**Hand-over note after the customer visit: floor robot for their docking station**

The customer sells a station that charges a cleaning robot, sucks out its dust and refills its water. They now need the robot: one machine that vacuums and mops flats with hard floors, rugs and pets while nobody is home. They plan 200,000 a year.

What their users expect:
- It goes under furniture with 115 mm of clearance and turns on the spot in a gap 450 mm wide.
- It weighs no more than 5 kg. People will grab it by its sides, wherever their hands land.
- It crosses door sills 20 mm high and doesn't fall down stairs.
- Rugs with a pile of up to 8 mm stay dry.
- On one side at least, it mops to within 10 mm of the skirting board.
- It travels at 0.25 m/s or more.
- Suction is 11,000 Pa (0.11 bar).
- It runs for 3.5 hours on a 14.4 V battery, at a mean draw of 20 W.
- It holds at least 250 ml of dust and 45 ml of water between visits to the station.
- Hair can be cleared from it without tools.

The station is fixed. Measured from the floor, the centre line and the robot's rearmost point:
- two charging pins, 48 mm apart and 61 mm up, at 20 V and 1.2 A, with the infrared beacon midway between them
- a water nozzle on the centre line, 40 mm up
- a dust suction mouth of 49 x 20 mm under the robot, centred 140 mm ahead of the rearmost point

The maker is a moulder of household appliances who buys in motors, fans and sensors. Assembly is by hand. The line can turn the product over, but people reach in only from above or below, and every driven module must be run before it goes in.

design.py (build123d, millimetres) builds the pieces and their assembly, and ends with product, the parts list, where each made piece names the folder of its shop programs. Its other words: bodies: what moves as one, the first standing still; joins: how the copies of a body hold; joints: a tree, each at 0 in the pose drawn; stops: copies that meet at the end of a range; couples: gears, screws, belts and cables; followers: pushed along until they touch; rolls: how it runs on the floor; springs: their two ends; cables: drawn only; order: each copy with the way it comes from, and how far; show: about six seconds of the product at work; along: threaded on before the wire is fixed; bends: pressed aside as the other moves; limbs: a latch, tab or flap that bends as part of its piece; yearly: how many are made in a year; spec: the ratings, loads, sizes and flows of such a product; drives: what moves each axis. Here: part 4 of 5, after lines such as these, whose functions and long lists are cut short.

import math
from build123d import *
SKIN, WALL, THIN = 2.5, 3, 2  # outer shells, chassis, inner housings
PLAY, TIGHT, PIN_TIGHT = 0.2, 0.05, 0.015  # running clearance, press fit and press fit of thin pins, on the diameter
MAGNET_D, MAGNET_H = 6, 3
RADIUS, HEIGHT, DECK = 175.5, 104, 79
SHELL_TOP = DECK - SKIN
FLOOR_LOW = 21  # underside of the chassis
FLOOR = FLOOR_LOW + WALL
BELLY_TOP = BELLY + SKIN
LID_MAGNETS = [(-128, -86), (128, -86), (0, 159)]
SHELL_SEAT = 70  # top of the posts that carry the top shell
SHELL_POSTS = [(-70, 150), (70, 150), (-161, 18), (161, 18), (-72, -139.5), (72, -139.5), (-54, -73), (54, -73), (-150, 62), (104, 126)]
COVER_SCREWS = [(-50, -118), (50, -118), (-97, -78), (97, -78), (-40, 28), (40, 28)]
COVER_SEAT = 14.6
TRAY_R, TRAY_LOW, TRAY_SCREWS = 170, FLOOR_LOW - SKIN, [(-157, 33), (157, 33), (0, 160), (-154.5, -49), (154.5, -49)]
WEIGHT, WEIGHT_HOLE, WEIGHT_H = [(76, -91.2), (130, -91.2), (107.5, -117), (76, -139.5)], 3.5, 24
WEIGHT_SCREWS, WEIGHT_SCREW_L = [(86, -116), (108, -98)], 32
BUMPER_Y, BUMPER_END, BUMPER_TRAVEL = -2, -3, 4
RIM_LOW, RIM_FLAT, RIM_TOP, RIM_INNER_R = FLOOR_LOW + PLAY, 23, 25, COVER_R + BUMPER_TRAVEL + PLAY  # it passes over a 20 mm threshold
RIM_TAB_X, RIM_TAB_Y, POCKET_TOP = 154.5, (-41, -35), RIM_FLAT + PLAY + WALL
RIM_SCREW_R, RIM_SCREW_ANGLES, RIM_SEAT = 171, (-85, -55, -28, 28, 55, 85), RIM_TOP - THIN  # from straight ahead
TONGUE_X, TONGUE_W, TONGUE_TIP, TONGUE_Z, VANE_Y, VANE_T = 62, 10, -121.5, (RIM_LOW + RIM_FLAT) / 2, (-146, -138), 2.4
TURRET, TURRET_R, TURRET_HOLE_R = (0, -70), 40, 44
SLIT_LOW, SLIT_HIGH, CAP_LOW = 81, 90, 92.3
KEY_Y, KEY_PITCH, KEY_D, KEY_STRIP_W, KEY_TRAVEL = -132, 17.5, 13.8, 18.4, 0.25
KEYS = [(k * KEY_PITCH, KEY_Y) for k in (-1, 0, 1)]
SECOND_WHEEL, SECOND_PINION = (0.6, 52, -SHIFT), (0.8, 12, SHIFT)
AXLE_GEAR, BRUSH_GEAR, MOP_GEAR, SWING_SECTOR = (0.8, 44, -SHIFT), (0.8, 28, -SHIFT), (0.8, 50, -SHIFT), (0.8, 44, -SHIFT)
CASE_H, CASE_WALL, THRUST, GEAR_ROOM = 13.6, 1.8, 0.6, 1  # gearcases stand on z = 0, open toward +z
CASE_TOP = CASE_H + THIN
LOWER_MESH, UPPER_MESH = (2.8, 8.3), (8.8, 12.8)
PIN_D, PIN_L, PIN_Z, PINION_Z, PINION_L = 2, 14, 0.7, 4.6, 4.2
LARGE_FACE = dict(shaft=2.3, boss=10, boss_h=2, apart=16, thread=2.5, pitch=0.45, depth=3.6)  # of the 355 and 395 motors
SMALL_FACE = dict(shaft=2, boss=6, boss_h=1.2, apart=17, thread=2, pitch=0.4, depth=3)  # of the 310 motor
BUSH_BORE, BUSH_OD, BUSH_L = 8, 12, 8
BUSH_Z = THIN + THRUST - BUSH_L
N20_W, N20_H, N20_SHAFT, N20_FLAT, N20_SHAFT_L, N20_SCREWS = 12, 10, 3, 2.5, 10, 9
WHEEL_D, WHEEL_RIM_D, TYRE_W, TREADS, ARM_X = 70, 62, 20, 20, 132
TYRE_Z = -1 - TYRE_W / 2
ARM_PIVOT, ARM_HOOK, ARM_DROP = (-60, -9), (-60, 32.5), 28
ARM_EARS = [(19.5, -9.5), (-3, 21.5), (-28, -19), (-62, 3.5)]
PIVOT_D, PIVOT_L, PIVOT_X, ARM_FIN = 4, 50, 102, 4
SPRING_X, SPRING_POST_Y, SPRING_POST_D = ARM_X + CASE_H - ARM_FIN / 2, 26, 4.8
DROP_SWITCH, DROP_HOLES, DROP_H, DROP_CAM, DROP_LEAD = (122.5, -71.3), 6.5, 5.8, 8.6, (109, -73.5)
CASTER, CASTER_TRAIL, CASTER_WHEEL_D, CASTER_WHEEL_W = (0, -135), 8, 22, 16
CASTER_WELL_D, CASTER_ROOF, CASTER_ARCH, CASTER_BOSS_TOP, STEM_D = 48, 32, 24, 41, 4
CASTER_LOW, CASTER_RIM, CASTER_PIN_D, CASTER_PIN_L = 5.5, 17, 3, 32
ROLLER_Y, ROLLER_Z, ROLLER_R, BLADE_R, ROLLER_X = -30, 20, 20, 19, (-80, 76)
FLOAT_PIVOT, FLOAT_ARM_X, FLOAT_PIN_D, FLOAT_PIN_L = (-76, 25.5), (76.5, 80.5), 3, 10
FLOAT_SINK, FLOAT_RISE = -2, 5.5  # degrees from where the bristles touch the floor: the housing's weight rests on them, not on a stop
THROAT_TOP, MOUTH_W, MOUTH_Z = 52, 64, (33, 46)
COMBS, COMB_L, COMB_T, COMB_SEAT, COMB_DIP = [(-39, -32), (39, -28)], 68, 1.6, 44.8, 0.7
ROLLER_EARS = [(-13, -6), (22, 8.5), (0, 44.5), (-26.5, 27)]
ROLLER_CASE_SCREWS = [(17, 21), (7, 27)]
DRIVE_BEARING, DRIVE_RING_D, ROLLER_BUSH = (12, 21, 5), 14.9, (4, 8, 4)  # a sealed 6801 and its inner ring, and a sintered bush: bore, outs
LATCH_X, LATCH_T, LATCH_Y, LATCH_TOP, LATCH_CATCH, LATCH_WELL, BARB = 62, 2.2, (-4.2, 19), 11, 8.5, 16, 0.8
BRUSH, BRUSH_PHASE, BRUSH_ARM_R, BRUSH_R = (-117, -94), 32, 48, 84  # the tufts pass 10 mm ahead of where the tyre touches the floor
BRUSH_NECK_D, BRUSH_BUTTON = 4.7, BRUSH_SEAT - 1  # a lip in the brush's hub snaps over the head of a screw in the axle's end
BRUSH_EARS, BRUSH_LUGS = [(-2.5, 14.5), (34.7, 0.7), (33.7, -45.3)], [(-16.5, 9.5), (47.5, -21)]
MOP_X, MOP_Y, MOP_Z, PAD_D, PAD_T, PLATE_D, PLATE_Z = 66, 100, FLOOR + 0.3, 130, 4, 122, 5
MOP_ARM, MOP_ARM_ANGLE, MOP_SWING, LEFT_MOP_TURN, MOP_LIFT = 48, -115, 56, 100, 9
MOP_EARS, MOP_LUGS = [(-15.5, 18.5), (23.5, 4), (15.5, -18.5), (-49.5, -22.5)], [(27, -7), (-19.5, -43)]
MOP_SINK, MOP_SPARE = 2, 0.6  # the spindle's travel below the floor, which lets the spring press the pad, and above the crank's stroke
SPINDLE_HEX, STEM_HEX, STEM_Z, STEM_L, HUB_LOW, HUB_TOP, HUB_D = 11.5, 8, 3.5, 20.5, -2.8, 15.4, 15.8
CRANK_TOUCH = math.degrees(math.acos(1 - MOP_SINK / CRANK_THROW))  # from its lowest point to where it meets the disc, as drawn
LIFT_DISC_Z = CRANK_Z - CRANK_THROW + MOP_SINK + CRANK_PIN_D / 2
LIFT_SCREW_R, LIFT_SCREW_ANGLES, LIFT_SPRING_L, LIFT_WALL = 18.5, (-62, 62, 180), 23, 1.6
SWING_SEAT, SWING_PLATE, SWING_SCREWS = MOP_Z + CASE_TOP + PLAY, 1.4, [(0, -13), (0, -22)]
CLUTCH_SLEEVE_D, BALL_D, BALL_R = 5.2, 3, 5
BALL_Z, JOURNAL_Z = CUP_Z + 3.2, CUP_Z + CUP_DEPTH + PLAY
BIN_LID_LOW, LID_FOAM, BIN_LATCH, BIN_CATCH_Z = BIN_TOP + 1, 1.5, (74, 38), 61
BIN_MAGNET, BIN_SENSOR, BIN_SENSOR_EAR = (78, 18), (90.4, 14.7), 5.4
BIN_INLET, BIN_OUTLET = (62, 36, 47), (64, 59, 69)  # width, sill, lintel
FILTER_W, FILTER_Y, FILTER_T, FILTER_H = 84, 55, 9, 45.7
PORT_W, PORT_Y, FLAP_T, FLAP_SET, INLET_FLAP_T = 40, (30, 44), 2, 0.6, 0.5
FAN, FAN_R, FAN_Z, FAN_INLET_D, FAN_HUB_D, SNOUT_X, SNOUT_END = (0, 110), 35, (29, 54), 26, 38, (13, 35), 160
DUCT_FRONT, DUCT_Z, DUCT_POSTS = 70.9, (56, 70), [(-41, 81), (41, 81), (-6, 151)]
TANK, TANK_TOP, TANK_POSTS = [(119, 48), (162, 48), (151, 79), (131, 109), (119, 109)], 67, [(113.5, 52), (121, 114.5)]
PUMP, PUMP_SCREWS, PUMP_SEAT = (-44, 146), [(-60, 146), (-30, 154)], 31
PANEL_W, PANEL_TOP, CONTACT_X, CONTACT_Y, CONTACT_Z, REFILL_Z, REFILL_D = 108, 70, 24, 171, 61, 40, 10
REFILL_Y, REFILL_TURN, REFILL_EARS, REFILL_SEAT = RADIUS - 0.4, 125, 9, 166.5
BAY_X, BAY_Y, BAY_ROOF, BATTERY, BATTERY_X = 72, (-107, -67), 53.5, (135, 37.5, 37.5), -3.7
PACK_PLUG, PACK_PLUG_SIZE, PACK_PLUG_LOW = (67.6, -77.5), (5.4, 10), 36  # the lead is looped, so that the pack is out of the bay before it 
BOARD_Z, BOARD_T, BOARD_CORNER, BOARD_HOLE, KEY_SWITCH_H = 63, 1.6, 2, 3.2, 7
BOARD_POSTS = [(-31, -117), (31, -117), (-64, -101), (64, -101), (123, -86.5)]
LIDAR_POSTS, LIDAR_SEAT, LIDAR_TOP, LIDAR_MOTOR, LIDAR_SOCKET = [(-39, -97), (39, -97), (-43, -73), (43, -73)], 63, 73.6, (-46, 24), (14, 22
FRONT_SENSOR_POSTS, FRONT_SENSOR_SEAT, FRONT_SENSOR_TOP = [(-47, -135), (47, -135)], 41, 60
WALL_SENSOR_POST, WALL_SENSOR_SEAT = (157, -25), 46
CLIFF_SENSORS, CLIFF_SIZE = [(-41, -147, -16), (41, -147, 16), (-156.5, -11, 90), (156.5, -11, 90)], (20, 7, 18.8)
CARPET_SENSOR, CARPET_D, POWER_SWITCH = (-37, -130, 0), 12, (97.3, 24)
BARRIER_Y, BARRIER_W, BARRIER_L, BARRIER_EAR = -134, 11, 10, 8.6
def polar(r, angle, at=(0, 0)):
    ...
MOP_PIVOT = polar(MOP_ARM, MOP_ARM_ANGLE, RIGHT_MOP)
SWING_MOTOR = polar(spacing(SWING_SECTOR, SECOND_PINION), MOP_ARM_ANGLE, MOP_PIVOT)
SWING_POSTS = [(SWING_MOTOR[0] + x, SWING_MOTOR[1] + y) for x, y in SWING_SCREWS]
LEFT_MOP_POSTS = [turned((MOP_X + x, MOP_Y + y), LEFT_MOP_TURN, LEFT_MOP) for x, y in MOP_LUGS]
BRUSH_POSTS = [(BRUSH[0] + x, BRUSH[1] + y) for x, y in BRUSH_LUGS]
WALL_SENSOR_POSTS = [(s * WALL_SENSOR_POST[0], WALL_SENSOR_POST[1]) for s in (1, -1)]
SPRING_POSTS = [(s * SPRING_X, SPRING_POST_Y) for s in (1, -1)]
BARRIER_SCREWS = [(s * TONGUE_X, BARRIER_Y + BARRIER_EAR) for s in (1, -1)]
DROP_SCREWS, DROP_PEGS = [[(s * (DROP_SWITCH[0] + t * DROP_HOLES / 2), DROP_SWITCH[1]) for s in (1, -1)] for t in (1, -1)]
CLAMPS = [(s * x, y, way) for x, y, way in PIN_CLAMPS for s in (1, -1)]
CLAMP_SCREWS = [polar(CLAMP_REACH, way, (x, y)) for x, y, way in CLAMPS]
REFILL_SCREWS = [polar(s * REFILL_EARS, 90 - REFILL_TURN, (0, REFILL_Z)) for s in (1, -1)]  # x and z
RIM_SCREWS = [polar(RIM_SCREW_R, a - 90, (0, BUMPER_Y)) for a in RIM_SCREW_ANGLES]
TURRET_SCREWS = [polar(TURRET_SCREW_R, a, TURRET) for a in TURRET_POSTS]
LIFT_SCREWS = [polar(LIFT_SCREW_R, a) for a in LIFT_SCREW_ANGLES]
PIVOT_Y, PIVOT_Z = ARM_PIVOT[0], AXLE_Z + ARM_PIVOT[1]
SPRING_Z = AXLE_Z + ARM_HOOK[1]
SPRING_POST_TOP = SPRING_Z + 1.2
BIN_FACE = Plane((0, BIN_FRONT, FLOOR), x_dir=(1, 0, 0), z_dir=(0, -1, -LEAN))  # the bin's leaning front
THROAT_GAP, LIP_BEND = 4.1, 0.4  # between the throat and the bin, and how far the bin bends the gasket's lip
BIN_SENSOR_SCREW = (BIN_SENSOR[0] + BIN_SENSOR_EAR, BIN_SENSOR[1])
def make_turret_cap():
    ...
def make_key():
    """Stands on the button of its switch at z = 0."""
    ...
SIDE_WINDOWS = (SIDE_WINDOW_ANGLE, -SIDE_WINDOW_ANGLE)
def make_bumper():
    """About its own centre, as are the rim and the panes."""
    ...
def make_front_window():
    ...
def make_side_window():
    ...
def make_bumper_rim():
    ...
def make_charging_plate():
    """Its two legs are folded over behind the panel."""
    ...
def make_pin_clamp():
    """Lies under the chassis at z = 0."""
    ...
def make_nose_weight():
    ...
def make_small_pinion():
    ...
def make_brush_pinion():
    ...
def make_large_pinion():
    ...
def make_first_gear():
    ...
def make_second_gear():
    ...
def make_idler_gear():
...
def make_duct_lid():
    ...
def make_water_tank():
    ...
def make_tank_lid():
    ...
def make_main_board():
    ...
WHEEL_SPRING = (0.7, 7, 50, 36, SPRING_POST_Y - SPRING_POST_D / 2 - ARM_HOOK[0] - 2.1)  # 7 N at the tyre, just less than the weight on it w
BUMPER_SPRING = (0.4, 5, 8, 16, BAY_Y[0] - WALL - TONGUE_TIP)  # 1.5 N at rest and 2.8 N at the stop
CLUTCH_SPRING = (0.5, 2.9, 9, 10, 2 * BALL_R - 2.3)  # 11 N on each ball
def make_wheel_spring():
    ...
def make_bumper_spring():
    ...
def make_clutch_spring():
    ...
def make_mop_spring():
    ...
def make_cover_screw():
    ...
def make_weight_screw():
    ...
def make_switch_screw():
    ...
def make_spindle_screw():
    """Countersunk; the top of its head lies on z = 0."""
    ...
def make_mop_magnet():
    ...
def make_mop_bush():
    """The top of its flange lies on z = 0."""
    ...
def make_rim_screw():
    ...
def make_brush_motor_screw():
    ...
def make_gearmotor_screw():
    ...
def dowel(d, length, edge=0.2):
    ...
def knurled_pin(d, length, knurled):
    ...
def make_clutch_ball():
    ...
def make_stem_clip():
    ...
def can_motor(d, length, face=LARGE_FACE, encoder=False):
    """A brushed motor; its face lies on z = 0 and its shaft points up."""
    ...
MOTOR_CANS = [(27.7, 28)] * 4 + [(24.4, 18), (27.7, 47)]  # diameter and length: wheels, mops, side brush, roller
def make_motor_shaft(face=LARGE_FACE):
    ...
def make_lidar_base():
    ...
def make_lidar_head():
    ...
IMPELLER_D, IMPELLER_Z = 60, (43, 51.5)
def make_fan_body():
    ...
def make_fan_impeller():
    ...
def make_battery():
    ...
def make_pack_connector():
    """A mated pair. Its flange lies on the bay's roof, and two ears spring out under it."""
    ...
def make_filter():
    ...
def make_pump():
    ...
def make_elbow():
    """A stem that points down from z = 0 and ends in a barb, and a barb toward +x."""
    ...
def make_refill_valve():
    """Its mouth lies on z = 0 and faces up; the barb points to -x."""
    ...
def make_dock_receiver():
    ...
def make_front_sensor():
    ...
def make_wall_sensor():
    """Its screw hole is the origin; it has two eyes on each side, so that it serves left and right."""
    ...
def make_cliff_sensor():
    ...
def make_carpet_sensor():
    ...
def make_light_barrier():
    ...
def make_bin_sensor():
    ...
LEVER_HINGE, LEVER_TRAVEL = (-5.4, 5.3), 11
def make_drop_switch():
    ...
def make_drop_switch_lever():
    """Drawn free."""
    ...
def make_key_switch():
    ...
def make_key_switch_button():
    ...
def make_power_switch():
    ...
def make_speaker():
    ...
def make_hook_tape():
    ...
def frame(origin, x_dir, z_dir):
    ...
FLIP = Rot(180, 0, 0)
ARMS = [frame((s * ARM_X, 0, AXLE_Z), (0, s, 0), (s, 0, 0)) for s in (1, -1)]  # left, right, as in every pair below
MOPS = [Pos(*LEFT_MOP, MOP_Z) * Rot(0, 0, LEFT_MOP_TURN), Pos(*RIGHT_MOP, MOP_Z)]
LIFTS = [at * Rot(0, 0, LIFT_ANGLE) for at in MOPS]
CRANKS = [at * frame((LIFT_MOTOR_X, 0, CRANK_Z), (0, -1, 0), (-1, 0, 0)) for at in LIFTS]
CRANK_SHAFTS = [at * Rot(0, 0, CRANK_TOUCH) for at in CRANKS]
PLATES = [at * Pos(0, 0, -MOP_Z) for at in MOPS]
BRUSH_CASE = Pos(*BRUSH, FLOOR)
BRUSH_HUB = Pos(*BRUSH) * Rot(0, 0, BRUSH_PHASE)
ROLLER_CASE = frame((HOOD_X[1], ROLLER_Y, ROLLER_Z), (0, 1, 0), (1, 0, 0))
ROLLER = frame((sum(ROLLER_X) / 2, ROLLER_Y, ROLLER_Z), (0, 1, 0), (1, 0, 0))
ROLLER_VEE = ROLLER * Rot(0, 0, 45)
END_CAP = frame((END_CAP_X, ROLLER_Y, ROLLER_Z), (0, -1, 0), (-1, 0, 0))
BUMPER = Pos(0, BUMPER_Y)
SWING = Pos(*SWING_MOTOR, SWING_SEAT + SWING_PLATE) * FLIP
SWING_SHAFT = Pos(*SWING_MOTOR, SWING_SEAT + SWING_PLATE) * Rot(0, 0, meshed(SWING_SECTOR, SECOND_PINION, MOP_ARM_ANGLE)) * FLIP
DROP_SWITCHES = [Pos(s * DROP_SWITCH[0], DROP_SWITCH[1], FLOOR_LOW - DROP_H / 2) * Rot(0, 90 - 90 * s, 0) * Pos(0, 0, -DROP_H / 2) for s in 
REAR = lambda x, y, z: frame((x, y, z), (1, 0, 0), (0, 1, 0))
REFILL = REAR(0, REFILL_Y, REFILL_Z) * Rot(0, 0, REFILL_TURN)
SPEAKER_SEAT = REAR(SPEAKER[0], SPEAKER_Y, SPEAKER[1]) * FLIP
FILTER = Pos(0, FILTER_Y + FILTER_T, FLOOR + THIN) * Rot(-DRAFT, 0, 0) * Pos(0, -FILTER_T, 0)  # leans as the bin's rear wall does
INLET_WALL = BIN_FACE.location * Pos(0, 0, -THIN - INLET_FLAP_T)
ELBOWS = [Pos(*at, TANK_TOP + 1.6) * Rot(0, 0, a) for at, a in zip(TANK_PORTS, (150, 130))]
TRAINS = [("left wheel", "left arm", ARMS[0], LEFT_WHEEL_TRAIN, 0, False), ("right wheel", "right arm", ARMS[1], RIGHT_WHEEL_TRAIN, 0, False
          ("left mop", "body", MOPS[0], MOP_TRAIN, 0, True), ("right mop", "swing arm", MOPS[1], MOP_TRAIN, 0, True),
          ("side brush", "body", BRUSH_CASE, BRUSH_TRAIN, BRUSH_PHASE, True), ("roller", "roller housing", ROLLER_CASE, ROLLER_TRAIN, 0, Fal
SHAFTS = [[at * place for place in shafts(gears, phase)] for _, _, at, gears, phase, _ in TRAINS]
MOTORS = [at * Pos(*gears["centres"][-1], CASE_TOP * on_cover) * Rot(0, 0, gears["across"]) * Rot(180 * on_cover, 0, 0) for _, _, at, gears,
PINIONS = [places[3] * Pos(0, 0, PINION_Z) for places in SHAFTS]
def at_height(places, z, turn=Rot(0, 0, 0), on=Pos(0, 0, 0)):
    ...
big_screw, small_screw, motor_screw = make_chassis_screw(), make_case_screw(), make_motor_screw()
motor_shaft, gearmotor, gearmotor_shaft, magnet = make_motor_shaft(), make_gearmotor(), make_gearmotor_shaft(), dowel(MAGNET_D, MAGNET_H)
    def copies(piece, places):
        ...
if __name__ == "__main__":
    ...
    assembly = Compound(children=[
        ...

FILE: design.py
        Pos(*TURRET) * make_turret_cap(),  # Turret cap-1
        *copies(make_key(), at_height(KEYS, BOARD_Z + BOARD_T + KEY_SWITCH_H)),  # Key
        *copies(magnet, at_height(LID_MAGNETS, SHELL_TOP - MAGNET_H)),  # Lid magnet
        *copies(magnet, at_height(LID_MAGNETS, SHELL_TOP - 2 * MAGNET_H)),  # Shell magnet
        *copies(big_screw, at_height(SHELL_POSTS, SHELL_SEAT + THIN)),  # Shell screw
        *copies(make_cover_screw(), at_height(COVER_SCREWS, COVER_SEAT, FLIP)),  # Cover screw
        *copies(big_screw, at_height(TRAY_SCREWS, TRAY_LOW, FLIP)),  # Tray screw
        Pos(0, 0, FLOOR) * make_nose_weight(),  # Nose weight-1
        *copies(make_weight_screw(), at_height(WEIGHT_SCREWS, FLOOR + WEIGHT_H)),  # Weight screw
        *copies(small_screw, at_height(TURRET_SCREWS, SLIT_LOW - THIN, FLIP)),  # Turret screw
        BUMPER * make_bumper(),  # Bumper-1
        BUMPER * make_bumper_rim(),  # Bumper rim-1
        BUMPER * make_front_window(),  # Front window-1
        *copies(make_side_window(), [BUMPER * Rot(0, 0, angle) for angle in SIDE_WINDOWS]),  # Side window
        *copies(make_rim_screw(), at_height(RIM_SCREWS, RIM_SEAT, FLIP)),  # Rim screw
        *copies(make_bumper_spring(), [REAR(s * TONGUE_X, TONGUE_TIP, TONGUE_Z) for s in (1, -1)]),  # Bumper spring

        *copies(make_first_gear(), [places[2] for places in SHAFTS]),  # First gear
        *copies(make_second_gear(), [places[1] for places in SHAFTS[:5]]),  # Second gear
        *copies(make_small_pinion(), PINIONS[:2]),  # Small pinion
        *copies(make_large_pinion(), [PINIONS[k] for k in (2, 3, 5)]),  # Large pinion
        *copies(dowel(PIN_D, PIN_L), [place * Pos(0, 0, PIN_Z) for places in SHAFTS for place in places[1:3]]),  # Gear pin
        *copies(motor_screw, [MOTORS[k] * Pos(s * LARGE_FACE["apart"] / 2, 0, THIN) for k in (0, 1, 2, 3, 5) for s in (1, -1)]),  # Motor screw
        *copies(ring(BUSH_OD, BUSH_BORE, BUSH_L), [at * Pos(0, 0, BUSH_Z) for at in (*ARMS, BRUSH_CASE)]),  # Bush

        ARMS[0] * make_left_wheel_arm(),  # Left wheel arm-1
        ARMS[1] * make_right_wheel_arm(),  # Right wheel arm-1
        ARMS[0] * make_left_wheel_cover(),  # Left wheel cover-1
        ARMS[1] * make_right_wheel_cover(),  # Right wheel cover-1
        *copies(small_screw, [at * Pos(s * x, y, CASE_TOP) for at, s in zip(ARMS, (1, -1)) for x, y in ARM_EARS]),  # Wheel case screw
        *copies(can_motor(*MOTOR_CANS[0], encoder=True), MOTORS[:2]),  # Wheel motor
        *copies(motor_shaft, MOTORS[:2]),  # Wheel motor shaft
        *copies(make_axle_gear(), ARMS),  # Axle gear
        *copies(make_wheel(), ARMS),  # Wheel
        *copies(make_tyre(), ARMS),  # Tyre
        *copies(big_screw, [at * Pos(0, 0, TYRE_Z - 4 - THIN) * FLIP for at in ARMS]),  # Wheel screw
        *copies(dowel(PIVOT_D, PIVOT_L, 0.4), [frame((s * PIVOT_X, PIVOT_Y, PIVOT_Z), (0, 1, 0), (s, 0, 0)) for s in (1, -1)]),  # Pivot pin
        *copies(make_pin_clamp(), [Pos(x, y, FLOOR_LOW) * Rot(0, 0, way) for x, y, way in CLAMPS]),  # Pin clamp
        *copies(small_screw, at_height(CLAMP_SCREWS, FLOOR_LOW - THIN, FLIP)),  # Clamp screw
        *copies(make_wheel_spring(), [REAR(s * SPRING_X, ARM_HOOK[0] + 2, SPRING_Z) for s in (1, -1)]),  # Wheel spring
        *copies(ring(6, 2.7, 0.5), at_height(SPRING_POSTS, SPRING_POST_TOP)),  # Spring washer
        *copies(small_screw, at_height(SPRING_POSTS, SPRING_POST_TOP + 0.5)),  # Spring screw
        *copies(make_drop_switch(), DROP_SWITCHES),  # Drop switch
        *copies(make_drop_switch_lever(), DROP_SWITCHES),  # Drop switch lever
        *copies(make_switch_screw(), at_height(DROP_SCREWS, FLOOR_LOW - DROP_H, FLIP)),  # Drop switch screw

        Pos(*CASTER) * make_caster_fork(),  # Caster fork-1
        Pos(*CASTER, CASTER_ARCH) * make_caster_stem(),  # Caster stem-1
        Pos(*CASTER, CASTER_ARCH + STEM_GROOVE[1]) * make_stem_clip(),  # Stem clip-1
        frame((0, CASTER[1] + CASTER_TRAIL, CASTER_WHEEL_D / 2), (0, 1, 0), (1, 0, 0)) * make_caster_wheel(),  # Caster wheel-1
        frame((-CASTER_PIN_L / 2, CASTER[1] + CASTER_TRAIL, CASTER_WHEEL_D / 2), (0, 1, 0), (1, 0, 0)) * knurled_pin(CASTER_PIN_D, CASTER_PIN_L, 7.5),  # Caster pin-1

        make_roller_housing(),  # Roller housing-1
        make_roller_guard(),  # Roller guard-1
        frame((sum(ROLLER_X) / 2, SLOT_Y[1], 0.4 + LIP_H / 2), (1, 0, 0), (0, -1, 0)) * make_guard_lip(),  # Guard lip-1
        *copies(make_comb(), [frame((x, y, COMB_SEAT), (1, 0, 0), (0, -1, 0)) for x, y in COMBS]),  # Comb
        *copies(knurled_pin(FLOAT_PIN_D, FLOAT_PIN_L, 4), [frame((s * FLOAT_ARM_X[0], *FLOAT_PIVOT), (0, 1, 0), (s, 0, 0)) for s in (1, -1)]),  # Float pin
        BIN_FACE.location * Pos(0, sum(MOUTH_Z) / 2 - FLOOR, THROAT_GAP) * FLIP * make_throat_gasket(),  # Throat gasket-1
        ROLLER_CASE * make_roller_gearcase(),  # Roller gearcase-1
        ROLLER_CASE * make_roller_gear_cover(),  # Roller gear cover-1
        *copies(small_screw, at_height(ROLLER_EARS, CASE_TOP, on=ROLLER_CASE) + at_height(ROLLER_CASE_SCREWS, THIN, on=ROLLER_CASE)),  # Roller case screw
        MOTORS[5] * can_motor(*MOTOR_CANS[5]),  # Roller motor-1
        MOTORS[5] * motor_shaft,  # Roller motor shaft-1
        SHAFTS[5][1] * make_idler_gear(),  # Idler gear-1
        ROLLER_CASE * make_roller_gear(),  # Roller gear-1
        ROLLER_CASE * ring(DRIVE_RING_D, DRIVE_BEARING[0], DRIVE_BEARING[2]),  # Drive bearing inner ring-1
        ROLLER_CASE * ring(DRIVE_BEARING[1], DRIVE_RING_D + 0.1, DRIVE_BEARING[2]),  # Drive bearing outer ring-1
        ROLLER_CASE * Pos(0, 0, CASE_H - THRUST) * ring(ROLLER_BUSH[1], ROLLER_BUSH[0], ROLLER_BUSH[2]),  # Roller bush-1
        ROLLER * make_roller_core(),  # Roller core-1
        ROLLER_VEE * make_roller_blades(),  # Roller blades-1
        *copies(make_bristle_row(), [ROLLER_VEE * Rot(0, 0, a) for a in (0, 180)]),  # Bristle row
        ROLLER * Pos(0, 0, ROLLER_L / 2) * make_roller_drive_end(),  # Roller drive end-1
        ROLLER * FLIP * Pos(0, 0, ROLLER_L / 2) * make_roller_idler_end(),  # Roller idler end-1
        END_CAP * Pos(0, 0, -8.3) * knurled_pin(3, 12, 7.5),  # Roller pin-1
        END_CAP * make_roller_end_cap(),  # Roller end cap-1
        END_CAP * Pos(0, 0, 0.5) * ring(4.2, 3, 3),  # Roller bearing inner ring-1
        END_CAP * Pos(0, 0, 0.5) * ring(7, 4.3, 3),  # Roller bearing outer ring-1

        BRUSH_CASE * make_brush_gearcase(),  # Brush gearcase-1
        BRUSH_CASE * make_brush_gear_cover(),  # Brush gear cover-1
        *copies(small_screw, at_height(BRUSH_EARS, CASE_TOP, on=BRUSH_CASE)),  # Brush case screw
        *copies(big_screw, at_height(BRUSH_POSTS, FLOOR + CASE_H)),  # Brush drive screw
        MOTORS[4] * can_motor(*MOTOR_CANS[4], SMALL_FACE),  # Brush motor-1
        MOTORS[4] * make_motor_shaft(SMALL_FACE),  # Brush motor shaft-1
        *copies(make_brush_motor_screw(), [MOTORS[4] * Pos(s * SMALL_FACE["apart"] / 2, 0, THIN) for s in (1, -1)]),  # Brush motor screw
        PINIONS[4] * make_brush_pinion(),  # Brush pinion-1
        SHAFTS[4][0] * make_brush_gear(),  # Brush gear-1
        BRUSH_HUB * make_side_brush(),  # Side brush-1
        *copies(make_tuft(), [BRUSH_HUB * Rot(0, 0, a) for a in (0, 120, 240)]),  # Tuft
        Pos(*BRUSH, BRUSH_BUTTON) * FLIP * big_screw,  # Side brush screw-1

        MOPS[0] * make_mop_gearcase(),  # Mop gearcase-1
        MOPS[1] * make_mop_swing_arm(),  # Mop swing arm-1
        *copies(make_mop_gear_cover(), MOPS),  # Mop gear cover
        *copies(small_screw, [p for at in MOPS for p in at_height(MOP_EARS, CASE_TOP, on=at)]),  # Mop case screw
        *copies(big_screw, at_height(LEFT_MOP_POSTS, MOP_Z + CASE_H)),  # Mop drive screw
        *copies(can_motor(*MOTOR_CANS[2]), MOTORS[2:4]),  # Mop motor
        *copies(motor_shaft, MOTORS[2:4]),  # Mop motor shaft
        *copies(make_mop_gear(), MOPS),  # Mop gear
        *copies(make_mop_bush(), [at * Pos(0, 0, THIN + THRUST) for at in MOPS]),  # Mop bush
        *copies(make_mop_spindle(), MOPS),  # Mop spindle
        *copies(make_lift_disc(), MOPS),  # Lift disc
        *copies(make_spindle_screw(), [at * Pos(0, 0, SOCKET_TOP + 0.2) * FLIP for at in MOPS]),  # Spindle screw
        *copies(make_mop_magnet(), [at * Pos(0, 0, SOCKET_TOP) for at in MOPS]),  # Mop magnet
        *copies(ring(9, 4.3, 0.8), [at * Pos(0, 0, LIFT_DISC_Z + THIN) for at in MOPS]),  # Thrust washer
        *copies(make_mop_spring(), [at * Pos(0, 0, SPRING_SEAT) for at in MOPS]),  # Mop spring
        *copies(make_lift_cap(), LIFTS),  # Lift cap
        *copies(small_screw, [p for at in LIFTS for p in at_height(LIFT_SCREWS, CASE_TOP + THIN, on=at)]),  # Lift cap screw
        *copies(gearmotor, CRANKS),  # Lift motor
        *copies(gearmotor_shaft, CRANK_SHAFTS),  # Lift motor shaft
        *copies(make_lift_crank(), CRANK_SHAFTS),  # Lift crank
        *copies(make_mop_plate(), PLATES),  # Mop plate
        *copies(make_mop_stem(), [at * Pos(0, 0, STEM_Z) for at in PLATES]),  # Mop stem
        *copies(make_hook_tape(), [at * Pos(0, 0, PAD_T) for at in PLATES]),  # Hook tape
        *copies(make_mop_pad(), PLATES),  # Mop pad
        Pos(*MOP_PIVOT, MOP_Z + CASE_H + PLAY) * ring(9, 3.2, 0.8),  # Pivot washer-1
        Pos(*MOP_PIVOT, MOP_Z + CASE_H + PLAY + 0.8) * big_screw,  # Pivot screw-1
        Pos(*SWING_MOTOR, SWING_SEAT) * make_swing_bracket(),  # Swing bracket-1
        *copies(big_screw, at_height(SWING_POSTS, SWING_SEAT + SWING_PLATE)),  # Swing bracket screw
        SWING * Rot(0, 0, 90) * gearmotor,  # Swing motor-1
        SWING_SHAFT * gearmotor_shaft,  # Swing motor shaft-1
        *copies(make_gearmotor_screw(), [SWING * Pos(0, s * N20_SCREWS / 2, SWING_PLATE) for s in (1, -1)]),  # Swing motor screw
        SWING_SHAFT * make_swing_pinion(),  # Swing pinion-1
        SWING_SHAFT * make_clutch_hub(),  # Clutch hub-1
        *copies(make_clutch_ball(), [SWING_SHAFT * Pos(s * BALL_R, 0, BALL_Z) for s in (1, -1)]),  # Clutch ball
        SWING_SHAFT * Pos(-CLUTCH_SPRING[4] / 2, 0, BALL_Z) * Rot(0, 90, 0) * make_clutch_spring(),  # Clutch spring-1

        make_dust_bin(),  # Dust bin-1
        make_bin_lid(),  # Bin lid-1
        Pos(0, 0, BIN_LID_LOW - LID_FOAM) * make_lid_gasket(),  # Lid gasket-1
        INLET_WALL * make_inlet_flap(),  # Inlet flap-1
        Pos(*BIN_MAGNET, FLOOR) * magnet,  # Bin magnet-1
        Pos(*BIN_SENSOR, FLOOR) * make_bin_sensor(),  # Bin sensor-1
        Pos(*BIN_SENSOR_SCREW, FLOOR + 3 + THIN) * small_screw,  # Bin sensor screw-1
        Pos(0, 0, FLOOR - FLAP_T) * make_bin_flap(),  # Bin flap-1
        FILTER * make_filter(),  # Filter-1
        FILTER * REAR(0, FILTER_T, FILTER_H / 2) * make_filter_gasket(),  # Filter gasket-1
        make_fan_duct(),  # Fan duct-1
        make_duct_lid(),  # Duct lid-1
        frame((0, DUCT_FRONT + 0.1, sum(BIN_OUTLET[1:]) / 2), (1, 0, 0), (0, -1, 0)) * make_duct_gasket(),  # Duct gasket-1
        *copies(big_screw, at_height(DUCT_POSTS, DUCT_Z[1])),  # Duct screw
        Pos(*FAN, FAN_Z[1]) * make_fan_gasket(),  # Fan gasket-1
        Pos(*FAN, FLOOR) * make_fan_mount(),  # Fan mount-1
        Pos(*FAN) * make_fan_body(),  # Fan-1
        Pos(*FAN) * make_fan_impeller(),  # Fan impeller-1
        make_water_tank(),  # Water tank-1
        make_tank_lid(),  # Tank lid-1
        *copies(big_screw, at_height(TANK_POSTS, TANK_TOP)),  # Tank screw
        *copies(make_elbow(), ELBOWS),  # Hose elbow
        Pos(*PUMP) * make_pump(),  # Water pump-1
        *copies(big_screw, at_height(PUMP_SCREWS, PUMP_SEAT + THIN)),  # Pump screw
        REFILL * make_refill_valve(),  # Refill valve-1
        *copies(small_screw, [REAR(x, REFILL_SEAT - 1.5, z) * FLIP for x, z in REFILL_SCREWS]),  # Valve screw

        Pos(BATTERY_X, sum(BAY_Y) / 2, BAY_ROOF - BATTERY[2] / 2) * make_battery(),  # Battery-1
        *copies(make_battery_pad(), [Pos(s * 45, sum(BAY_Y) / 2, BELLY_TOP) for s in (1, -1)]),  # Battery pad
        Pos(*PACK_PLUG) * make_pack_connector(),  # Pack connector-1
        Pos(0, 0, BOARD_Z) * make_main_board(),  # Main board-1
        *copies(big_screw, at_height(BOARD_POSTS, BOARD_Z + BOARD_T)),  # Board screw
        *copies(make_key_switch(), at_height(KEYS, BOARD_Z + BOARD_T)),  # Key switch
        *copies(make_key_switch_button(), at_height(KEYS, BOARD_Z + BOARD_T)),  # Key switch button
        Pos(*TURRET) * make_lidar_base(),  # Lidar base-1
        Pos(*TURRET) * Rot(0, 0, 180) * make_lidar_head(),  # Lidar head-1
        *copies(big_screw, at_height(LIDAR_POSTS, LIDAR_SEAT + THIN)),  # Lidar screw
        make_front_sensor(),  # Front sensor-1
        *copies(make_wall_sensor(), at_height(WALL_SENSOR_POSTS, WALL_SENSOR_SEAT)),  # Wall sensor
        *copies(big_screw, at_height(FRONT_SENSOR_POSTS, FRONT_SENSOR_SEAT + THIN) + at_height(WALL_SENSOR_POSTS, WALL_SENSOR_SEAT + THIN)),  # Sensor screw
        *copies(make_cliff_sensor(), [Pos(x, y) * Rot(0, 0, a) for x, y, a in CLIFF_SENSORS]),  # Cliff sensor
        Pos(*CARPET_SENSOR[:2]) * make_carpet_sensor(),  # Carpet sensor-1
        *copies(make_light_barrier(), [Pos(s * TONGUE_X, BARRIER_Y, POCKET_TOP) for s in (1, -1)]),  # Bumper switch
        *copies(small_screw, at_height(BARRIER_SCREWS, POCKET_TOP + 3 + THIN)),  # Bumper switch screw
        SPEAKER_SEAT * make_speaker(),  # Speaker-1
        Pos(*POWER_SWITCH, SHELL_SEAT + THIN) * make_power_switch(),  # Power switch-1
        *copies(make_charging_plate(), [REAR(s * CONTACT_X, CONTACT_Y, CONTACT_Z) for s in (1, -1)]),  # Charging plate
        REAR(0, CONTACT_Y, CONTACT_Z) * make_dock_receiver(),  # Dock receiver-1
    ])


# ---- The product
UP, DOWN, LEFT, RIGHT, AHEAD, BEHIND = [0, 0, 1], [0, 0, -1], [1, 0, 0], [-1, 0, 0], [0, -1, 0], [0, 1, 0]
SIDES = [(1, "left", LEFT, RIGHT), (2, "right", RIGHT, LEFT)]  # copy number, name, outward, inward


def some(name, first, last=None):
    return [f"{name}-{k}" for k in range(first, (last or first) + 1)]


def nth(name, k, each):
    """The k-th set of so many copies."""
    return some(name, (k - 1) * each + 1, k * each)


def one(k, *names):
    return [f"{name}-{k}" for name in names]


def point(place, *local):
    return list((place * Pos(*local)).position) if local else list(place.position)


def axis(place):
    return list(place.z_axis.direction)


def made(material, finish, *names, **more):
    return {name: {"folder": name.lower().replace(" ", "_"), "material": material, "finish": finish, **more} for name in names}


def bought(what, *names, **more):
    return {name: {"bought": what, **more} for name in names}


def tapped(thread, pitch, apart, depth, **_):
    return [{"male": False, "d": thread, "pitch": pitch, "from": [s * apart / 2, 0, 0], "to": [s * apart / 2, 0, -depth]} for s in (1, -1)]


def motor(name, what, grams, threads=tapped(**LARGE_FACE)):
    return {**bought(what, name, material="steel", finish="zinc steel", grams=grams, threads=threads), **bought(what, name + " shaft", material="steel", finish="steel", grams=0.5)}


def unit(what, name, grams, finish="black plastic", material="ABS", **more):
    return bought(what, name, grams=grams, finish=finish, material=material, **more)


WHITE, BLACK, GREY, NATURAL = "#f2f3f7 plastic", "#1c1c1e plastic", "#8b8e94 plastic", "#ece8dc plastic"
LIDAR_UNIT, FAN_UNIT = "360 degree lidar with DC motor, belt and optical index encoder, 5 V 1.5 W, 300 rpm", "brushless motor with suction fan and driver, 14.4 V 55 W, 11000 Pa, 40000 rpm"
STAINLESS = "stainless steel", "stainless steel 304"
DROP_UNIT, KEY_UNIT = "subminiature microswitch with lever, 13 x 6, 3 A", "tactile switch 6 x 6 x 7, surface mount, 1.6 N"

pieces = {
    **made("PC-ABS", WHITE, "Lid", "Top shell", "Bumper", "Bumper rim", "Rear panel", "Turret cap"),
    **made("PC-ABS", BLACK, "Chassis", "Bottom cover", "Mop tray", "Pin clamp"),
    **made("PC", WHITE, "Key"),
    **made("PC", "#151517 plastic", "Front window", "Side window"),
    **made("ABS", BLACK, "Roller housing", "Wheel", "Fan duct", "Duct lid", "Roller core", "Roller drive end", "Roller idler end", "Swing bracket", "Lift cap"),
    **made("ABS", "#3a3b3f plastic", "Roller guard", "Mop plate", "Bin lid"),
    **made("ABS", "clear", "Dust bin"),
    **made("PC-ABS", "#55575c plastic", "Left wheel arm", "Right wheel arm", "Left wheel cover", "Right wheel cover", "Roller gearcase", "Roller gear cover", "Brush gearcase", "Brush gear cover"),
    **made("PA6-GF30", "#3a3b3f plastic", "Mop gearcase", "Mop swing arm", "Mop gear cover", "Clutch hub"),
    **made("acetal (POM)", NATURAL, "First gear", "Axle gear", "Brush gear", "Roller gear", "Mop gear", "Swing pinion", "Lift disc", "Comb", "Roller end cap"),
    **made("PA6", "#d9cfae plastic", "Small pinion", "Brush pinion", "Large pinion", "Second gear", "Idler gear", "Mop spindle", "Lift crank"),
    **made("PA6", BLACK, "Caster fork", "Caster wheel"),
    **made("PP", "#dfe6ea plastic", "Water tank", "Tank lid"),
    **made("TPE", GREY, "Tyre"),
    **made("TPU", "#2f62d6 plastic", "Roller blades"),
    **made("TPU", BLACK, "Side brush"),
    **made("foam", "#2a2a2a foam", "Lid gasket", "Filter gasket", "Duct gasket", "Fan gasket", "Fan mount", "Battery pad"),
    **made("rubber EPDM", "black rubber", "Bin flap", "Inlet flap", "Guard lip", "Throat gasket"),
    **made("felt", "#c9cbd0 felt", "Mop pad"),
    **made("brass C260", "nickel", "Charging plate", set=True),
    **made("sintered steel", "blackened steel", "Nose weight"),
    **made("cold-heading steel C10C", "zinc steel", "Caster stem"),
    **made("stainless steel 430", "stainless steel", "Mop stem"),
    **made("spring steel", "steel", "Wheel spring", "Bumper spring", "Clutch spring"),
    **made("stainless steel 304", "stainless steel", "Mop spring"),
    **made("FR4", "green", "Main board"),
    **bought("TAPPING 2.9x9.5", "Shell screw", "Wheel screw", "Brush drive screw", "Side brush screw", "Mop drive screw", "Pivot screw", "Swing bracket screw", "Duct screw", "Tank screw",
             "Pump screw", "Board screw", "Lidar screw", "Sensor screw", "Tray screw"),
    **bought("TAPPING 2.9x8", "Cover screw"),
    **bought(f"TAPPING 2.9x{WEIGHT_SCREW_L}", "Weight screw"),
    **bought("TAPPING 1.9x10", "Drop switch screw"),
    **bought("TAPPING 2.2x6.5", "Turret screw", "Wheel case screw", "Roller case screw", "Brush case screw", "Mop case screw", "Lift cap screw", "Spring screw", "Valve screw",
             "Bumper switch screw", "Clamp screw", "Bin sensor screw"),
    **bought("TAPPING 2.2x9.5", "Rim screw"),
    **bought("ISO7045 M2.5x5", "Motor screw"),  # with a nylon locking patch
    **bought("ISO7045 M2x4", "Brush motor screw"),
    **bought("ISO7045 M1.6x3", "Swing motor screw"),
    **bought(f"ISO2338 {PIN_D}x{PIN_L}", "Gear pin"),
    **bought(f"ISO2338 {PIVOT_D}x{PIVOT_L}", "Pivot pin"),
    **bought("ISO7089 M2.5", "Spring washer"),
    **bought("DIN6799 3.2", "Stem clip"),
    **bought("NYLON M4", "Thrust washer"),
    **bought("MAGNET 6x3", "Lid magnet", "Shell magnet", "Bin magnet"),
    **bought(f"BALL {BALL_D}", "Clutch ball"),
    **bought("BEARING 683", "Roller bearing inner ring", "Roller bearing outer ring"),
    **bought("BEARING 6801", "Drive bearing inner ring", "Drive bearing outer ring"),

    **unit("flanged plain bush 16 x 18 x 6, flange 24, plastic", "Mop bush", 0.8, GREY, "PA6"),
    **unit("countersunk neodymium ring magnet 8 x 2.4 x 3", "Mop magnet", 1, "chrome", "steel"),
    **unit("countersunk tapping screw ISO 7050 2.2 x 13, stainless", "Spindle screw", 0.3, *STAINLESS, threads=[{"male": True, "d": 2.2, "pitch": -0.8, "from": [0, 0, -1.1], "to": [0, 0, -13]}]),
    **unit(f"pin {CASTER_PIN_D} x {CASTER_PIN_L}, knurled at one end, stainless", "Caster pin", 1.8, *STAINLESS),
    **unit(f"pin {FLOAT_PIN_D} x {FLOAT_PIN_L}, knurled at one end, stainless", "Float pin", 0.55, *STAINLESS),
    **unit("pin 3 x 12, knurled at one end, stainless", "Roller pin", 0.65, *STAINLESS),
    **unit("large washer ISO 7093 M3", "Pivot washer", 0.3, "zinc steel", "steel"),
    **unit("sintered bronze bush 8 x 12 x 8", "Bush", 3.3, "bronze", "sintered bronze"),
    **unit("sintered bronze bush 4 x 8 x 4", "Roller bush", 1, "bronze", "sintered bronze"),
    **motor("Wheel motor", "brushed DC motor 355 with knurled shaft, Hall encoder and suppression capacitors, 12 V, 6000 rpm, 8 mN m", 62),
    **motor("Mop motor", "brushed DC motor 355 with knurled shaft and suppression capacitors, 12 V, 10000 rpm, 6 mN m", 56),
    **motor("Brush motor", "brushed DC motor 310 with knurled shaft and suppression capacitors, 12 V, 7500 rpm, 1.2 mN m", 30, tapped(**SMALL_FACE)),
    **motor("Roller motor", "brushed DC motor 395 with knurled shaft and suppression capacitors, 12 V, 9500 rpm, 10 mN m", 95),
    **motor("Lift motor", "micro metal gear motor N20, 12 V, 30 rpm, 0.1 N m, encoder", 10.5, tapped(1.6, 0.35, N20_SCREWS, 2)),
    **motor("Swing motor", "micro metal gear motor N20, 12 V, 30 rpm, 0.1 N m, encoder", 10.5, tapped(1.6, 0.35, N20_SCREWS, 2)),
    **unit(LIDAR_UNIT, "Lidar base", 115), **unit(LIDAR_UNIT, "Lidar head", 60, "#0c0c0d plastic"),
    **unit(FAN_UNIT, "Fan", 150, "#e8e8e4 plastic", "PBT-GF30"), **unit(FAN_UNIT, "Fan impeller", 20, GREY, "PBT-GF30"),
    **unit(DROP_UNIT, "Drop switch", 0.5), **unit(DROP_UNIT, "Drop switch lever", 0.1, "stainless steel", "stainless spring steel 301"),
    **unit(KEY_UNIT, "Key switch", 0.25, material="PA6"), **unit(KEY_UNIT, "Key switch button", 0.06, GREY, "acetal (POM)"),
    **unit("lithium-ion battery pack 4S2P, 14.4 V 5.2 Ah, with protection board and thermistor", "Battery", 400, "#1673e6 plastic", "PVC"),
    **unit("wire-to-wire connector pair, Micro-Fit 3.0, 3 poles, 8.5 A, with panel ears", "Pack connector", 1.5, material="PA6"),
    **unit("washable pleated air filter in a frame with a pull tab, 84 x 46 x 9", "Filter", 18, "#f4f1e6 plastic"),
    **unit("twin-outlet peristaltic dosing pump, 12 V 1.2 W", "Water pump", 48, GREY, "PP"),
    **unit("weld-in hose elbow, 4 mm stem, two 3 mm barbs", "Hose elbow", 0.3, NATURAL, "PP"),
    **unit("refill check valve 10 mm with flange and 3 mm barb", "Refill valve", 2, GREY, "acetal (POM)"),
    **unit("structured-light obstacle sensor module, 5 V 0.8 W", "Front sensor", 28),
    **unit("infrared wall sensor module, 3.3 V", "Wall sensor", 3),
    **unit("infrared cliff sensor module with snap ears and socket, 3.3 V", "Cliff sensor", 2),
    **unit("ultrasonic carpet sensor module 12 mm with snap ears and socket, 3.3 V", "Carpet sensor", 3, "aluminium", "aluminium"),
    **unit("slotted optical switch with screw ear, 3.4 mm gap, 3.3 V", "Bumper switch", 1),
    **unit("Hall sensor module with screw ear, 3 mT, 3.3 V", "Bin sensor", 0.6),
    **unit("infrared docking receiver module, 3.3 V", "Dock receiver", 1),
    **unit("voice loudspeaker with mylar cone, 28 mm, 8 ohm, 1 W", "Speaker", 5.5, "zinc steel", "steel"),
    **unit("miniature rocker switch 10 x 15, 6 A", "Power switch", 2.5, "#c0281e plastic", "PA6"),
    **unit("nylon bristle tuft with fused root", "Tuft", 0.4, material="PA6", flexible=True),
    **unit("antistatic nylon bristle strip with a woven 4 mm foot", "Bristle row", 2, "#d8d8d4 plastic", "PA6", flexible=True),
    **unit("self-adhesive hook and loop disc 120 mm", "Hook tape", 4, GREY, "fabric"),
}

bodies = {
    "body": ["Chassis-1"],
    "bumper": one(1, "Bumper", "Bumper rim", "Front window") + some("Side window", 1, 2) + some("Rim screw", 1, 6),
    "caster": one(1, "Caster fork", "Caster stem", "Stem clip", "Caster pin"),
    "caster wheel": ["Caster wheel-1"],
    "roller housing": one(1, "Roller housing", "Roller guard", "Guard lip", "Throat gasket", "Roller gearcase", "Roller gear cover", "Roller motor", "Roller end cap", "Roller bearing outer ring")
    + one(1, "Drive bearing outer ring", "Roller bush") + some("Comb", 1, 2) + some("Float pin", 1, 2) + some("Roller case screw", 1, 6),
    "roller": one(1, "Roller gear", "Roller core", "Roller blades", "Roller drive end", "Roller idler end", "Roller pin", "Roller bearing inner ring", "Drive bearing inner ring") + some("Bristle row", 1, 2),
    "side brush": one(1, "Brush gear", "Side brush", "Side brush screw") + some("Tuft", 1, 3),
    "swing arm": ["Mop swing arm-1"] + one(2, "Mop gear cover", "Mop motor", "Mop bush", "Lift cap", "Lift motor", "Mop spring") + nth("Mop case screw", 2, 4) + nth("Lift cap screw", 2, 3),
    "swing pinion": one(1, "Swing motor shaft", "Clutch hub", "Clutch spring", "Swing pinion") + some("Clutch ball", 1, 2),
    "lidar": ["Lidar head-1"],
    "fan": ["Fan impeller-1"],
}


def hinge(name, on, at, way, moves=None, **more):
    return {"name": name, "type": "hinge", "on": on, "moves": moves or name, "at": list(at), "axis": list(way), **more}


def slide(name, on, at, way, travel, moves=None, **more):
    return {**hinge(name, on, at, way, moves, **more), "type": "slide", "range": travel}


def stop(joint, at, *between):
    return {"joint": joint, "at": at, "between": list(between)}


def drive(joint, by, rated, peak, rpm):
    return {"joint": joint, "by": by, "rated": rated, "peak": peak, "speed": 6 * rpm, "brake": False}


def join(how, host, *copies):
    return [[copy, host, how] for copy in copies]


joints = [
    slide("bumper", "body", (0, -RADIUS, RIM_LOW), BEHIND, [0, BUMPER_TRAVEL]),  # struck from the side, it turns about the far vane by 1.4 degrees, and the near one makes 3 mm
    hinge("caster swivel", "body", (*CASTER, CASTER_ROOF), UP, "caster", holds_by="load"),
    hinge("caster wheel", "caster", (0, CASTER[1] + CASTER_TRAIL, CASTER_WHEEL_D / 2), LEFT),
    hinge("roller float", "body", (0, *FLOAT_PIVOT), LEFT, "roller housing", range=[FLOAT_SINK, FLOAT_RISE], holds_by="load", lifted=True),  # the floor carries it
    hinge("mop swing", "body", (*MOP_PIVOT, MOP_Z), UP, "swing arm", range=[0, MOP_SWING]),  # a knock makes the clutch slip; the arm then finds its zero again at the end of its slot
    hinge("swing pinion", "body", (*SWING_MOTOR, SWING_SEAT), UP),
    hinge("lidar", "body", (*TURRET, LIDAR_TOP), UP),
    hinge("fan", "body", (*FAN, IMPELLER_Z[0]), UP),
]
stops = [stop("bumper", 0, "Bumper rim-1", "Chassis-1"), stop("bumper", BUMPER_TRAVEL, "Bumper rim-1", "Chassis-1"),
         stop("roller float", FLOAT_SINK, "Roller housing-1", "Bottom cover-1"), stop("roller float", FLOAT_RISE, "Roller housing-1", "Chassis-1")]
couples = [{"follows": "swing pinion", "drive": "mop swing", "ratio": -SWING_SECTOR[1] / SECOND_PINION[1], "between": ["Swing pinion-1", "Mop swing arm-1"]}]
drives = [drive("roller", one(1, "Roller motor", "Roller motor shaft"), 0.05, 0.16, 1200), drive("side brush", one(1, "Brush motor", "Brush motor shaft"), 0.03, 0.12, 160),
          drive("mop swing", one(1, "Swing motor", "Swing motor shaft"), 0.3, 0.6, 8), drive("lidar", ["Lidar base-1", "Lidar head-1"], 0.005, 0.01, 300),
          drive("fan", ["Fan-1", "Fan impeller-1"], 0.01, 0.02, 40000)]
followers, springs = [], []
flap_root = BIN_INLET[2] + 2 - FLOOR
limbs = [{"name": "inlet flap", "of": "Inlet flap-1", "box": [[-INLET_FLAP[0], 0, -1], [INLET_FLAP[0], flap_root, 2]], "at": point(INLET_WALL, 0, flap_root, 0), "axis": LEFT, "range": [0, 60]}]

joins = [
    *join("weld", "Bumper-1", "Front window-1", *some("Side window", 1, 2)),
    *join("glue", "Lid-1", *some("Lid magnet", 1, 3)), *join("glue", "Top shell-1", *some("Shell magnet", 1, 3)),
    *[[f"Lid magnet-{k}", f"Shell magnet-{k}", "magnet"] for k in (1, 2, 3)],
    *join("snap", "Top shell-1", "Power switch-1"), *join("snap", "Chassis-1", "Pack connector-1", "Carpet sensor-1", *some("Cliff sensor", 1, 4)),
    *join("stake", "Rear panel-1", *some("Charging plate", 1, 2)), *join("glue", "Rear panel-1", "Dock receiver-1", "Speaker-1"),
    *join("glue", "Bottom cover-1", *some("Battery pad", 1, 2)),
    *join("press", "Caster fork-1", "Caster stem-1", "Caster pin-1"),
    *join("snap", "Roller housing-1", *some("Comb", 1, 2)), *join("press", "Roller housing-1", *some("Float pin", 1, 2)), *join("glue", "Roller housing-1", "Throat gasket-1"),
    *join("snap", "Roller housing-1", "Roller guard-1"), *join("glue", "Roller guard-1", "Guard lip-1"),
    *join("overmould", "Roller core-1", "Roller blades-1"), *join("glue", "Roller core-1", "Roller drive end-1", "Roller idler end-1"),
    *join("overmould", "Roller blades-1", *some("Bristle row", 1, 2)), *join("press", "Roller pin-1", "Roller idler end-1", "Roller bearing inner ring-1"),
    *join("press", "Roller end cap-1", "Roller bearing outer ring-1"), *join("press", "Roller gear cover-1", "Roller bush-1"),
    *join("press", "Roller gearcase-1", "Drive bearing outer ring-1"), *join("press", "Roller gear-1", "Drive bearing inner ring-1"),
    *join("glue", "Side brush-1", *some("Tuft", 1, 3)), *join("snap", "Side brush screw-1", "Side brush-1"), *join("press", "Brush gearcase-1", "Bush-3"),
    *join("press", "Swing motor shaft-1", "Clutch hub-1"),
    *join("snap", "Dust bin-1", "Bin lid-1"), *join("glue", "Dust bin-1", "Bin flap-1", "Inlet flap-1", "Bin magnet-1"), *join("glue", "Bin lid-1", "Lid gasket-1"),
    *join("glue", "Filter-1", "Filter gasket-1"), *join("rests", "Chassis-1", "Dust bin-1"),
    *join("weld", "Fan duct-1", "Duct lid-1"), *join("glue", "Fan duct-1", "Duct gasket-1"), *join("glue", "Fan-1", "Fan gasket-1"), *join("glue", "Chassis-1", "Fan mount-1"),
    *join("weld", "Water tank-1", "Tank lid-1"), *join("weld", "Tank lid-1", *some("Hose elbow", 1, 2)),
    *join("solder", "Main board-1", *some("Key switch", 1, 3)),
]

for k, side, outward, inward in SIDES:
    arm, mop, s = f"{side.title()} wheel arm-1", ("body", "swing arm")[k - 1], outward[0]
    bodies[f"{side} arm"] = [arm, f"{side.title()} wheel cover-1"] + one(k, "Wheel motor", "Bush") + nth("Wheel case screw", k, 4)
    bodies[f"{side} wheel"] = one(k, "Axle gear", "Wheel", "Tyre", "Wheel screw")  # the hexagon carries the torque, as on the side brush; the screw only keeps it on
    bodies[f"{side} drop lever"] = one(k, "Drop switch lever")
    bodies[f"{side} mop"] = one(k, "Mop gear")
    bodies[f"{side} pad"] = one(k, "Mop spindle", "Lift disc", "Spindle screw", "Mop magnet", "Thrust washer", "Mop plate", "Mop stem", "Hook tape", "Mop pad")
    bodies[f"{side} lift crank"] = one(k, "Lift motor shaft", "Lift crank")
    joints += [hinge(f"{side} suspension", "body", (s * ARM_X, PIVOT_Y, PIVOT_Z), RIGHT, f"{side} arm", range=[0, ARM_DROP], lifted=True),
               hinge(f"{side} drop lever", "body", point(DROP_SWITCHES[k - 1], *LEVER_HINGE, 2.9), axis(DROP_SWITCHES[k - 1]), range=[-LEVER_TRAVEL, 0]),
               hinge(f"{side} lift crank", mop, point(CRANKS[k - 1]), axis(CRANKS[k - 1]), range=[-CRANK_TOUCH, 180 - CRANK_TOUCH], lifted=True),  # parks at the low end for mopping
               slide(f"{side} mop lift", f"{side} mop", point(MOPS[k - 1]), UP, [-MOP_SINK, MOP_LIFT + MOP_SPARE], f"{side} pad", lifted=True)]
    stops += [stop(f"{side} suspension", 0, arm, "Chassis-1"), stop(f"{side} suspension", ARM_DROP, arm, "Mop tray-1"),
              stop(f"{side} mop lift", -MOP_SINK, *one(k, "Lift disc", "Mop gear")), stop(f"{side} mop lift", MOP_LIFT + MOP_SPARE, *one(k, "Mop spindle", "Mop gear"))]
    followers += [{"joint": f"{side} mop lift", "between": one(k, "Lift disc", "Lift crank"), "toward": -1},
                  {"joint": f"{side} drop lever", "between": [f"Drop switch lever-{k}", arm], "toward": 1}]
    springs += [{"copy": f"Wheel spring-{k}", "from": [f"{side} arm", [s * SPRING_X, ARM_HOOK[0] + 2, SPRING_Z]], "to": ["body", [s * SPRING_X, ARM_HOOK[0] + 2 + WHEEL_SPRING[4], SPRING_Z]]},
                {"copy": f"Bumper spring-{k}", "from": ["bumper", [s * TONGUE_X, TONGUE_TIP, TONGUE_Z]], "to": ["body", [s * TONGUE_X, TONGUE_TIP + BUMPER_SPRING[4], TONGUE_Z]]},
                {"copy": f"Mop spring-{k}", "from": [f"{side} pad", point(MOPS[k - 1], 0, 0, SPRING_SEAT)], "to": [mop, point(MOPS[k - 1], 0, 0, SPRING_SEAT + LIFT_SPRING_L)]}]
    drives += [drive(f"{side} wheel", one(k, "Wheel motor", "Wheel motor shaft"), 0.3, 1, 80), drive(f"{side} mop", one(k, "Mop motor", "Mop motor shaft"), 0.2, 0.6, 180),
               drive(f"{side} lift crank", one(k, "Lift motor", "Lift motor shaft"), 0.1, 0.2, 30)]
    blade = sorted(s * x for x in (LATCH_X - 0.5, LATCH_X + LATCH_T + 1.5))
    limbs.append({"name": f"{side} guard latch", "of": "Roller guard-1", "box": [[blade[0], LATCH_Y[0] - 0.5, GUARD_LOW - 1], [blade[1], LATCH_Y[1] - 1, LATCH_TOP + 1]],
                  "at": [s * (LATCH_X + LATCH_T / 2), LATCH_Y[1] - 1, LATCH_CATCH], "axis": [0, 0, -s], "range": [0, 4]})
    case = ("Mop gearcase-1", "Mop swing arm-1")[k - 1]
    joins += [[f"Bush-{k}", arm, "press"], [f"Mop bush-{k}", case, "press"], [*one(k, "Lift crank", "Lift motor shaft"), "press"],  # each is also shut in along its axis, as the gear pins are
              [*one(k, "Tyre", "Wheel"), "overmould"], [*one(k, "Mop plate", "Mop stem"), "overmould"], [*one(k, "Mop stem", "Mop magnet"), "magnet"],
              [*one(k, "Hook tape", "Mop plate"), "glue"], [*one(k, "Mop pad", "Hook tape"), "sew"]]  # the pad clings by hook and loop and peels off

for k, (x, y) in enumerate(KEYS, 1):
    bodies[f"key {k}"] = one(k, "Key", "Key switch button")
    joints.append(slide(f"key {k}", "body", (x, y, DECK), DOWN, [0, KEY_TRAVEL], holds_by=one(k, "Key switch button", "Key switch")))  # the switch's dome returns it
    stops.append(stop(f"key {k}", KEY_TRAVEL, *one(k, "Key switch button", "Key switch")))
    joins.append([*one(k, "Key", "Key switch button"), "rests"])

# each train's case, its gears from the output back to the motor, and its motor
TRAIN_COPIES = [("Left wheel arm-1", "Axle gear-1", "Second gear-1", "First gear-1", "Small pinion-1", "Wheel motor-1", "Wheel motor shaft-1"),
                ("Right wheel arm-1", "Axle gear-2", "Second gear-2", "First gear-2", "Small pinion-2", "Wheel motor-2", "Wheel motor shaft-2"),
                ("Mop gearcase-1", "Mop gear-1", "Second gear-3", "First gear-3", "Large pinion-1", "Mop motor-1", "Mop motor shaft-1"),
                ("Mop swing arm-1", "Mop gear-2", "Second gear-4", "First gear-4", "Large pinion-2", "Mop motor-2", "Mop motor shaft-2"),
                ("Brush gearcase-1", "Brush gear-1", "Second gear-5", "First gear-5", "Brush pinion-1", "Brush motor-1", "Brush motor shaft-1"),
                ("Roller gearcase-1", "Roller gear-1", "Idler gear-1", "First gear-6", "Large pinion-3", "Roller motor-1", "Roller motor shaft-1")]
MOTOR_SCREWS = [nth("Motor screw", k, 2) for k in (1, 2, 3, 4)] + [some("Brush motor screw", 1, 2), nth("Motor screw", 5, 2)]
for k, ((name, carrier, at, gears, _, _), (case, *wheels, _, shaft), places) in enumerate(zip(TRAINS, TRAIN_COPIES, SHAFTS), 1):
    names = [name, f"{name} second gear", f"{name} first gear", f"{name} rotor"]
    bodies[carrier] += nth("Gear pin", k, 2) + MOTOR_SCREWS[k - 1]
    bodies.update({names[1]: [wheels[1]], names[2]: [wheels[2]], names[3]: [wheels[3], shaft]})
    joints += [hinge(joint, carrier, point(place, 0, 0, LOWER_MESH[1]), axis(at)) for joint, place in zip(names, places)]
    couples += [{"follows": names[n + 1], "drive": names[n], "ratio": -wheel[1] / small[1], "between": [wheels[n + 1], wheels[n]]} for n, (wheel, small, _) in enumerate(gears["stages"])]
    joins += [*join("press", case, *nth("Gear pin", k, 2)), [wheels[3], shaft, "press"]]


def put(copies, way=UP, travel=90):
    return {"put": copies if isinstance(copies, list) else [copies], "from": way, "travel": travel}


def group(name, first, *steps):
    return {"group": name, "steps": [{"put": first if isinstance(first, list) else [first]}, *steps]}


def motor_on_cover(k, cover):
    *_, small, can, shaft = TRAIN_COPIES[k - 1]
    return group(f"{TRAINS[k - 1][0]} motor", cover, put([can, shaft]), put(MOTOR_SCREWS[k - 1], DOWN), put(small, DOWN))


def gears_in(k, way):
    _, output, second, first, *_ = TRAIN_COPIES[k - 1]
    return [put(nth("Gear pin", k, 2), way), put(first, way), put(output, way), put(second, way)]


def motor_on_floor(k, outward, inward):
    *_, small, can, shaft = TRAIN_COPIES[k - 1]
    return [put([can, shaft], inward), put(MOTOR_SCREWS[k - 1], outward), put(small, outward)]


ACROSS_HUB = [list(SWING_SHAFT.x_axis.direction * s) for s in (1, -1)]
order = []
for k, side, outward, inward in SIDES:
    order += [
        group(f"{side} tyre", f"Wheel-{k}", put(f"Tyre-{k}", inward)),
        group(f"{side} wheel module", f"{side.title()} wheel arm-1", put(f"Bush-{k}", outward), *motor_on_floor(k, outward, inward), *gears_in(k, outward), put(f"Pivot pin-{k}", outward),
              put(f"{side.title()} wheel cover-1", outward), put(nth("Wheel case screw", k, 4), outward), put(f"@{side} tyre", inward), put(f"Wheel screw-{k}", inward)),
        motor_on_cover(k + 2, f"Mop gear cover-{k}"),
        group(f"{side} lift motor", one(k, "Lift motor", "Lift motor shaft"), put(f"Lift crank-{k}", axis(CRANKS[k - 1]))),
        group(f"{side} mop module", TRAIN_COPIES[k + 1][0], put(f"Mop bush-{k}"), *gears_in(k + 2, UP), put(f"@{side} mop motor"),
              put(nth("Mop case screw", k, 4)), put(f"@{side} lift motor"), put(f"Mop spindle-{k}", DOWN), put(f"Lift disc-{k}"), put(f"Mop magnet-{k}", DOWN), put(f"Spindle screw-{k}", DOWN),
              put(f"Thrust washer-{k}"), put(f"Mop spring-{k}"), put(f"Lift cap-{k}"), put(nth("Lift cap screw", k, 3))),
        group(f"{side} mop plate", f"Mop stem-{k}", put(f"Mop plate-{k}", DOWN), put(f"Hook tape-{k}", DOWN), put(f"Mop pad-{k}", DOWN)),
    ]
order += [
    motor_on_cover(5, "Brush gear cover-1"),
    group("brush drive", "Brush gearcase-1", put("Bush-3"), *gears_in(5, UP), put("@side brush motor"), put(some("Brush case screw", 1, 3)), put("Side brush screw-1", DOWN)),
    group("brush", "Side brush-1", put(some("Tuft", 1, 3), DOWN)),
    group("roller drive", "Roller gearcase-1", put(one(1, "Drive bearing outer ring", "Drive bearing inner ring"), LEFT), *motor_on_floor(6, LEFT, RIGHT)),
    group("roller cover", "Roller gear cover-1", put("Roller bush-1", RIGHT)),
    group("roller module", "Roller housing-1", put(some("Comb", 1, 2)), put("Float pin-1", LEFT), put("Float pin-2", RIGHT), put("Throat gasket-1", BEHIND), put("@roller drive", LEFT),
          put(some("Roller case screw", 5, 6), LEFT), *gears_in(6, LEFT), put("@roller cover", LEFT), put(some("Roller case screw", 1, 4), LEFT)),
    group("end cap", "Roller end cap-1", put(one(1, "Roller bearing outer ring", "Roller bearing inner ring"), LEFT)),
    group("roller brush", "Roller core-1", put("Roller blades-1", LEFT, 170), put(some("Bristle row", 1, 2), LEFT, 170), put("Roller drive end-1", LEFT),
          put("Roller idler end-1", RIGHT), put("Roller pin-1", RIGHT), put("@end cap", RIGHT)),
    group("guard", "Roller guard-1", put("Guard lip-1", AHEAD, 10)),
    group("caster", "Caster fork-1", put("Caster stem-1", DOWN), put("Caster wheel-1", DOWN), put("Caster pin-1", LEFT)),
    group("clutch", "Clutch hub-1", put("Clutch spring-1", ACROSS_HUB[0], 20), *[put(f"Clutch ball-{k}", way, 20) for k, way in enumerate(ACROSS_HUB, 1)], put("Swing pinion-1")),
    group("swing drive", "Swing bracket-1", put(one(1, "Swing motor", "Swing motor shaft")), put(some("Swing motor screw", 1, 2), DOWN)),
    group("fan", one(1, "Fan", "Fan impeller"), put("Fan gasket-1")),
    group("duct", "Fan duct-1", put("Duct lid-1"), put("Duct gasket-1", AHEAD)),
    group("tank", "Water tank-1", put("Tank lid-1"), put(some("Hose elbow", 1, 2))),
    group("panel", "Rear panel-1", put([*some("Charging plate", 1, 2)], BEHIND), put(["Refill valve-1", "Dock receiver-1", "Speaker-1"], AHEAD),
          put(some("Valve screw", 1, 2), AHEAD)),
    group("board", "Main board-1", *[put(one(k, "Key switch", "Key switch button")) for k in (1, 2, 3)]),
    group("shell", "Top shell-1", put("Turret cap-1"), put(some("Turret screw", 1, 4), DOWN), put([*some("Shell magnet", 1, 3), "Power switch-1"])),
    group("bumper", "Bumper-1", put("Front window-1", BEHIND, 30), *[put(f"Side window-{k}", [*polar(-1, angle - 90), 0], 30) for k, angle in enumerate(SIDE_WINDOWS, 1)]),
    group("cover", "Bottom cover-1", put(some("Battery pad", 1, 2))),
    group("filter", "Filter-1", put("Filter gasket-1", BEHIND)),
    group("bin lid", "Bin lid-1", put("Lid gasket-1", DOWN)),
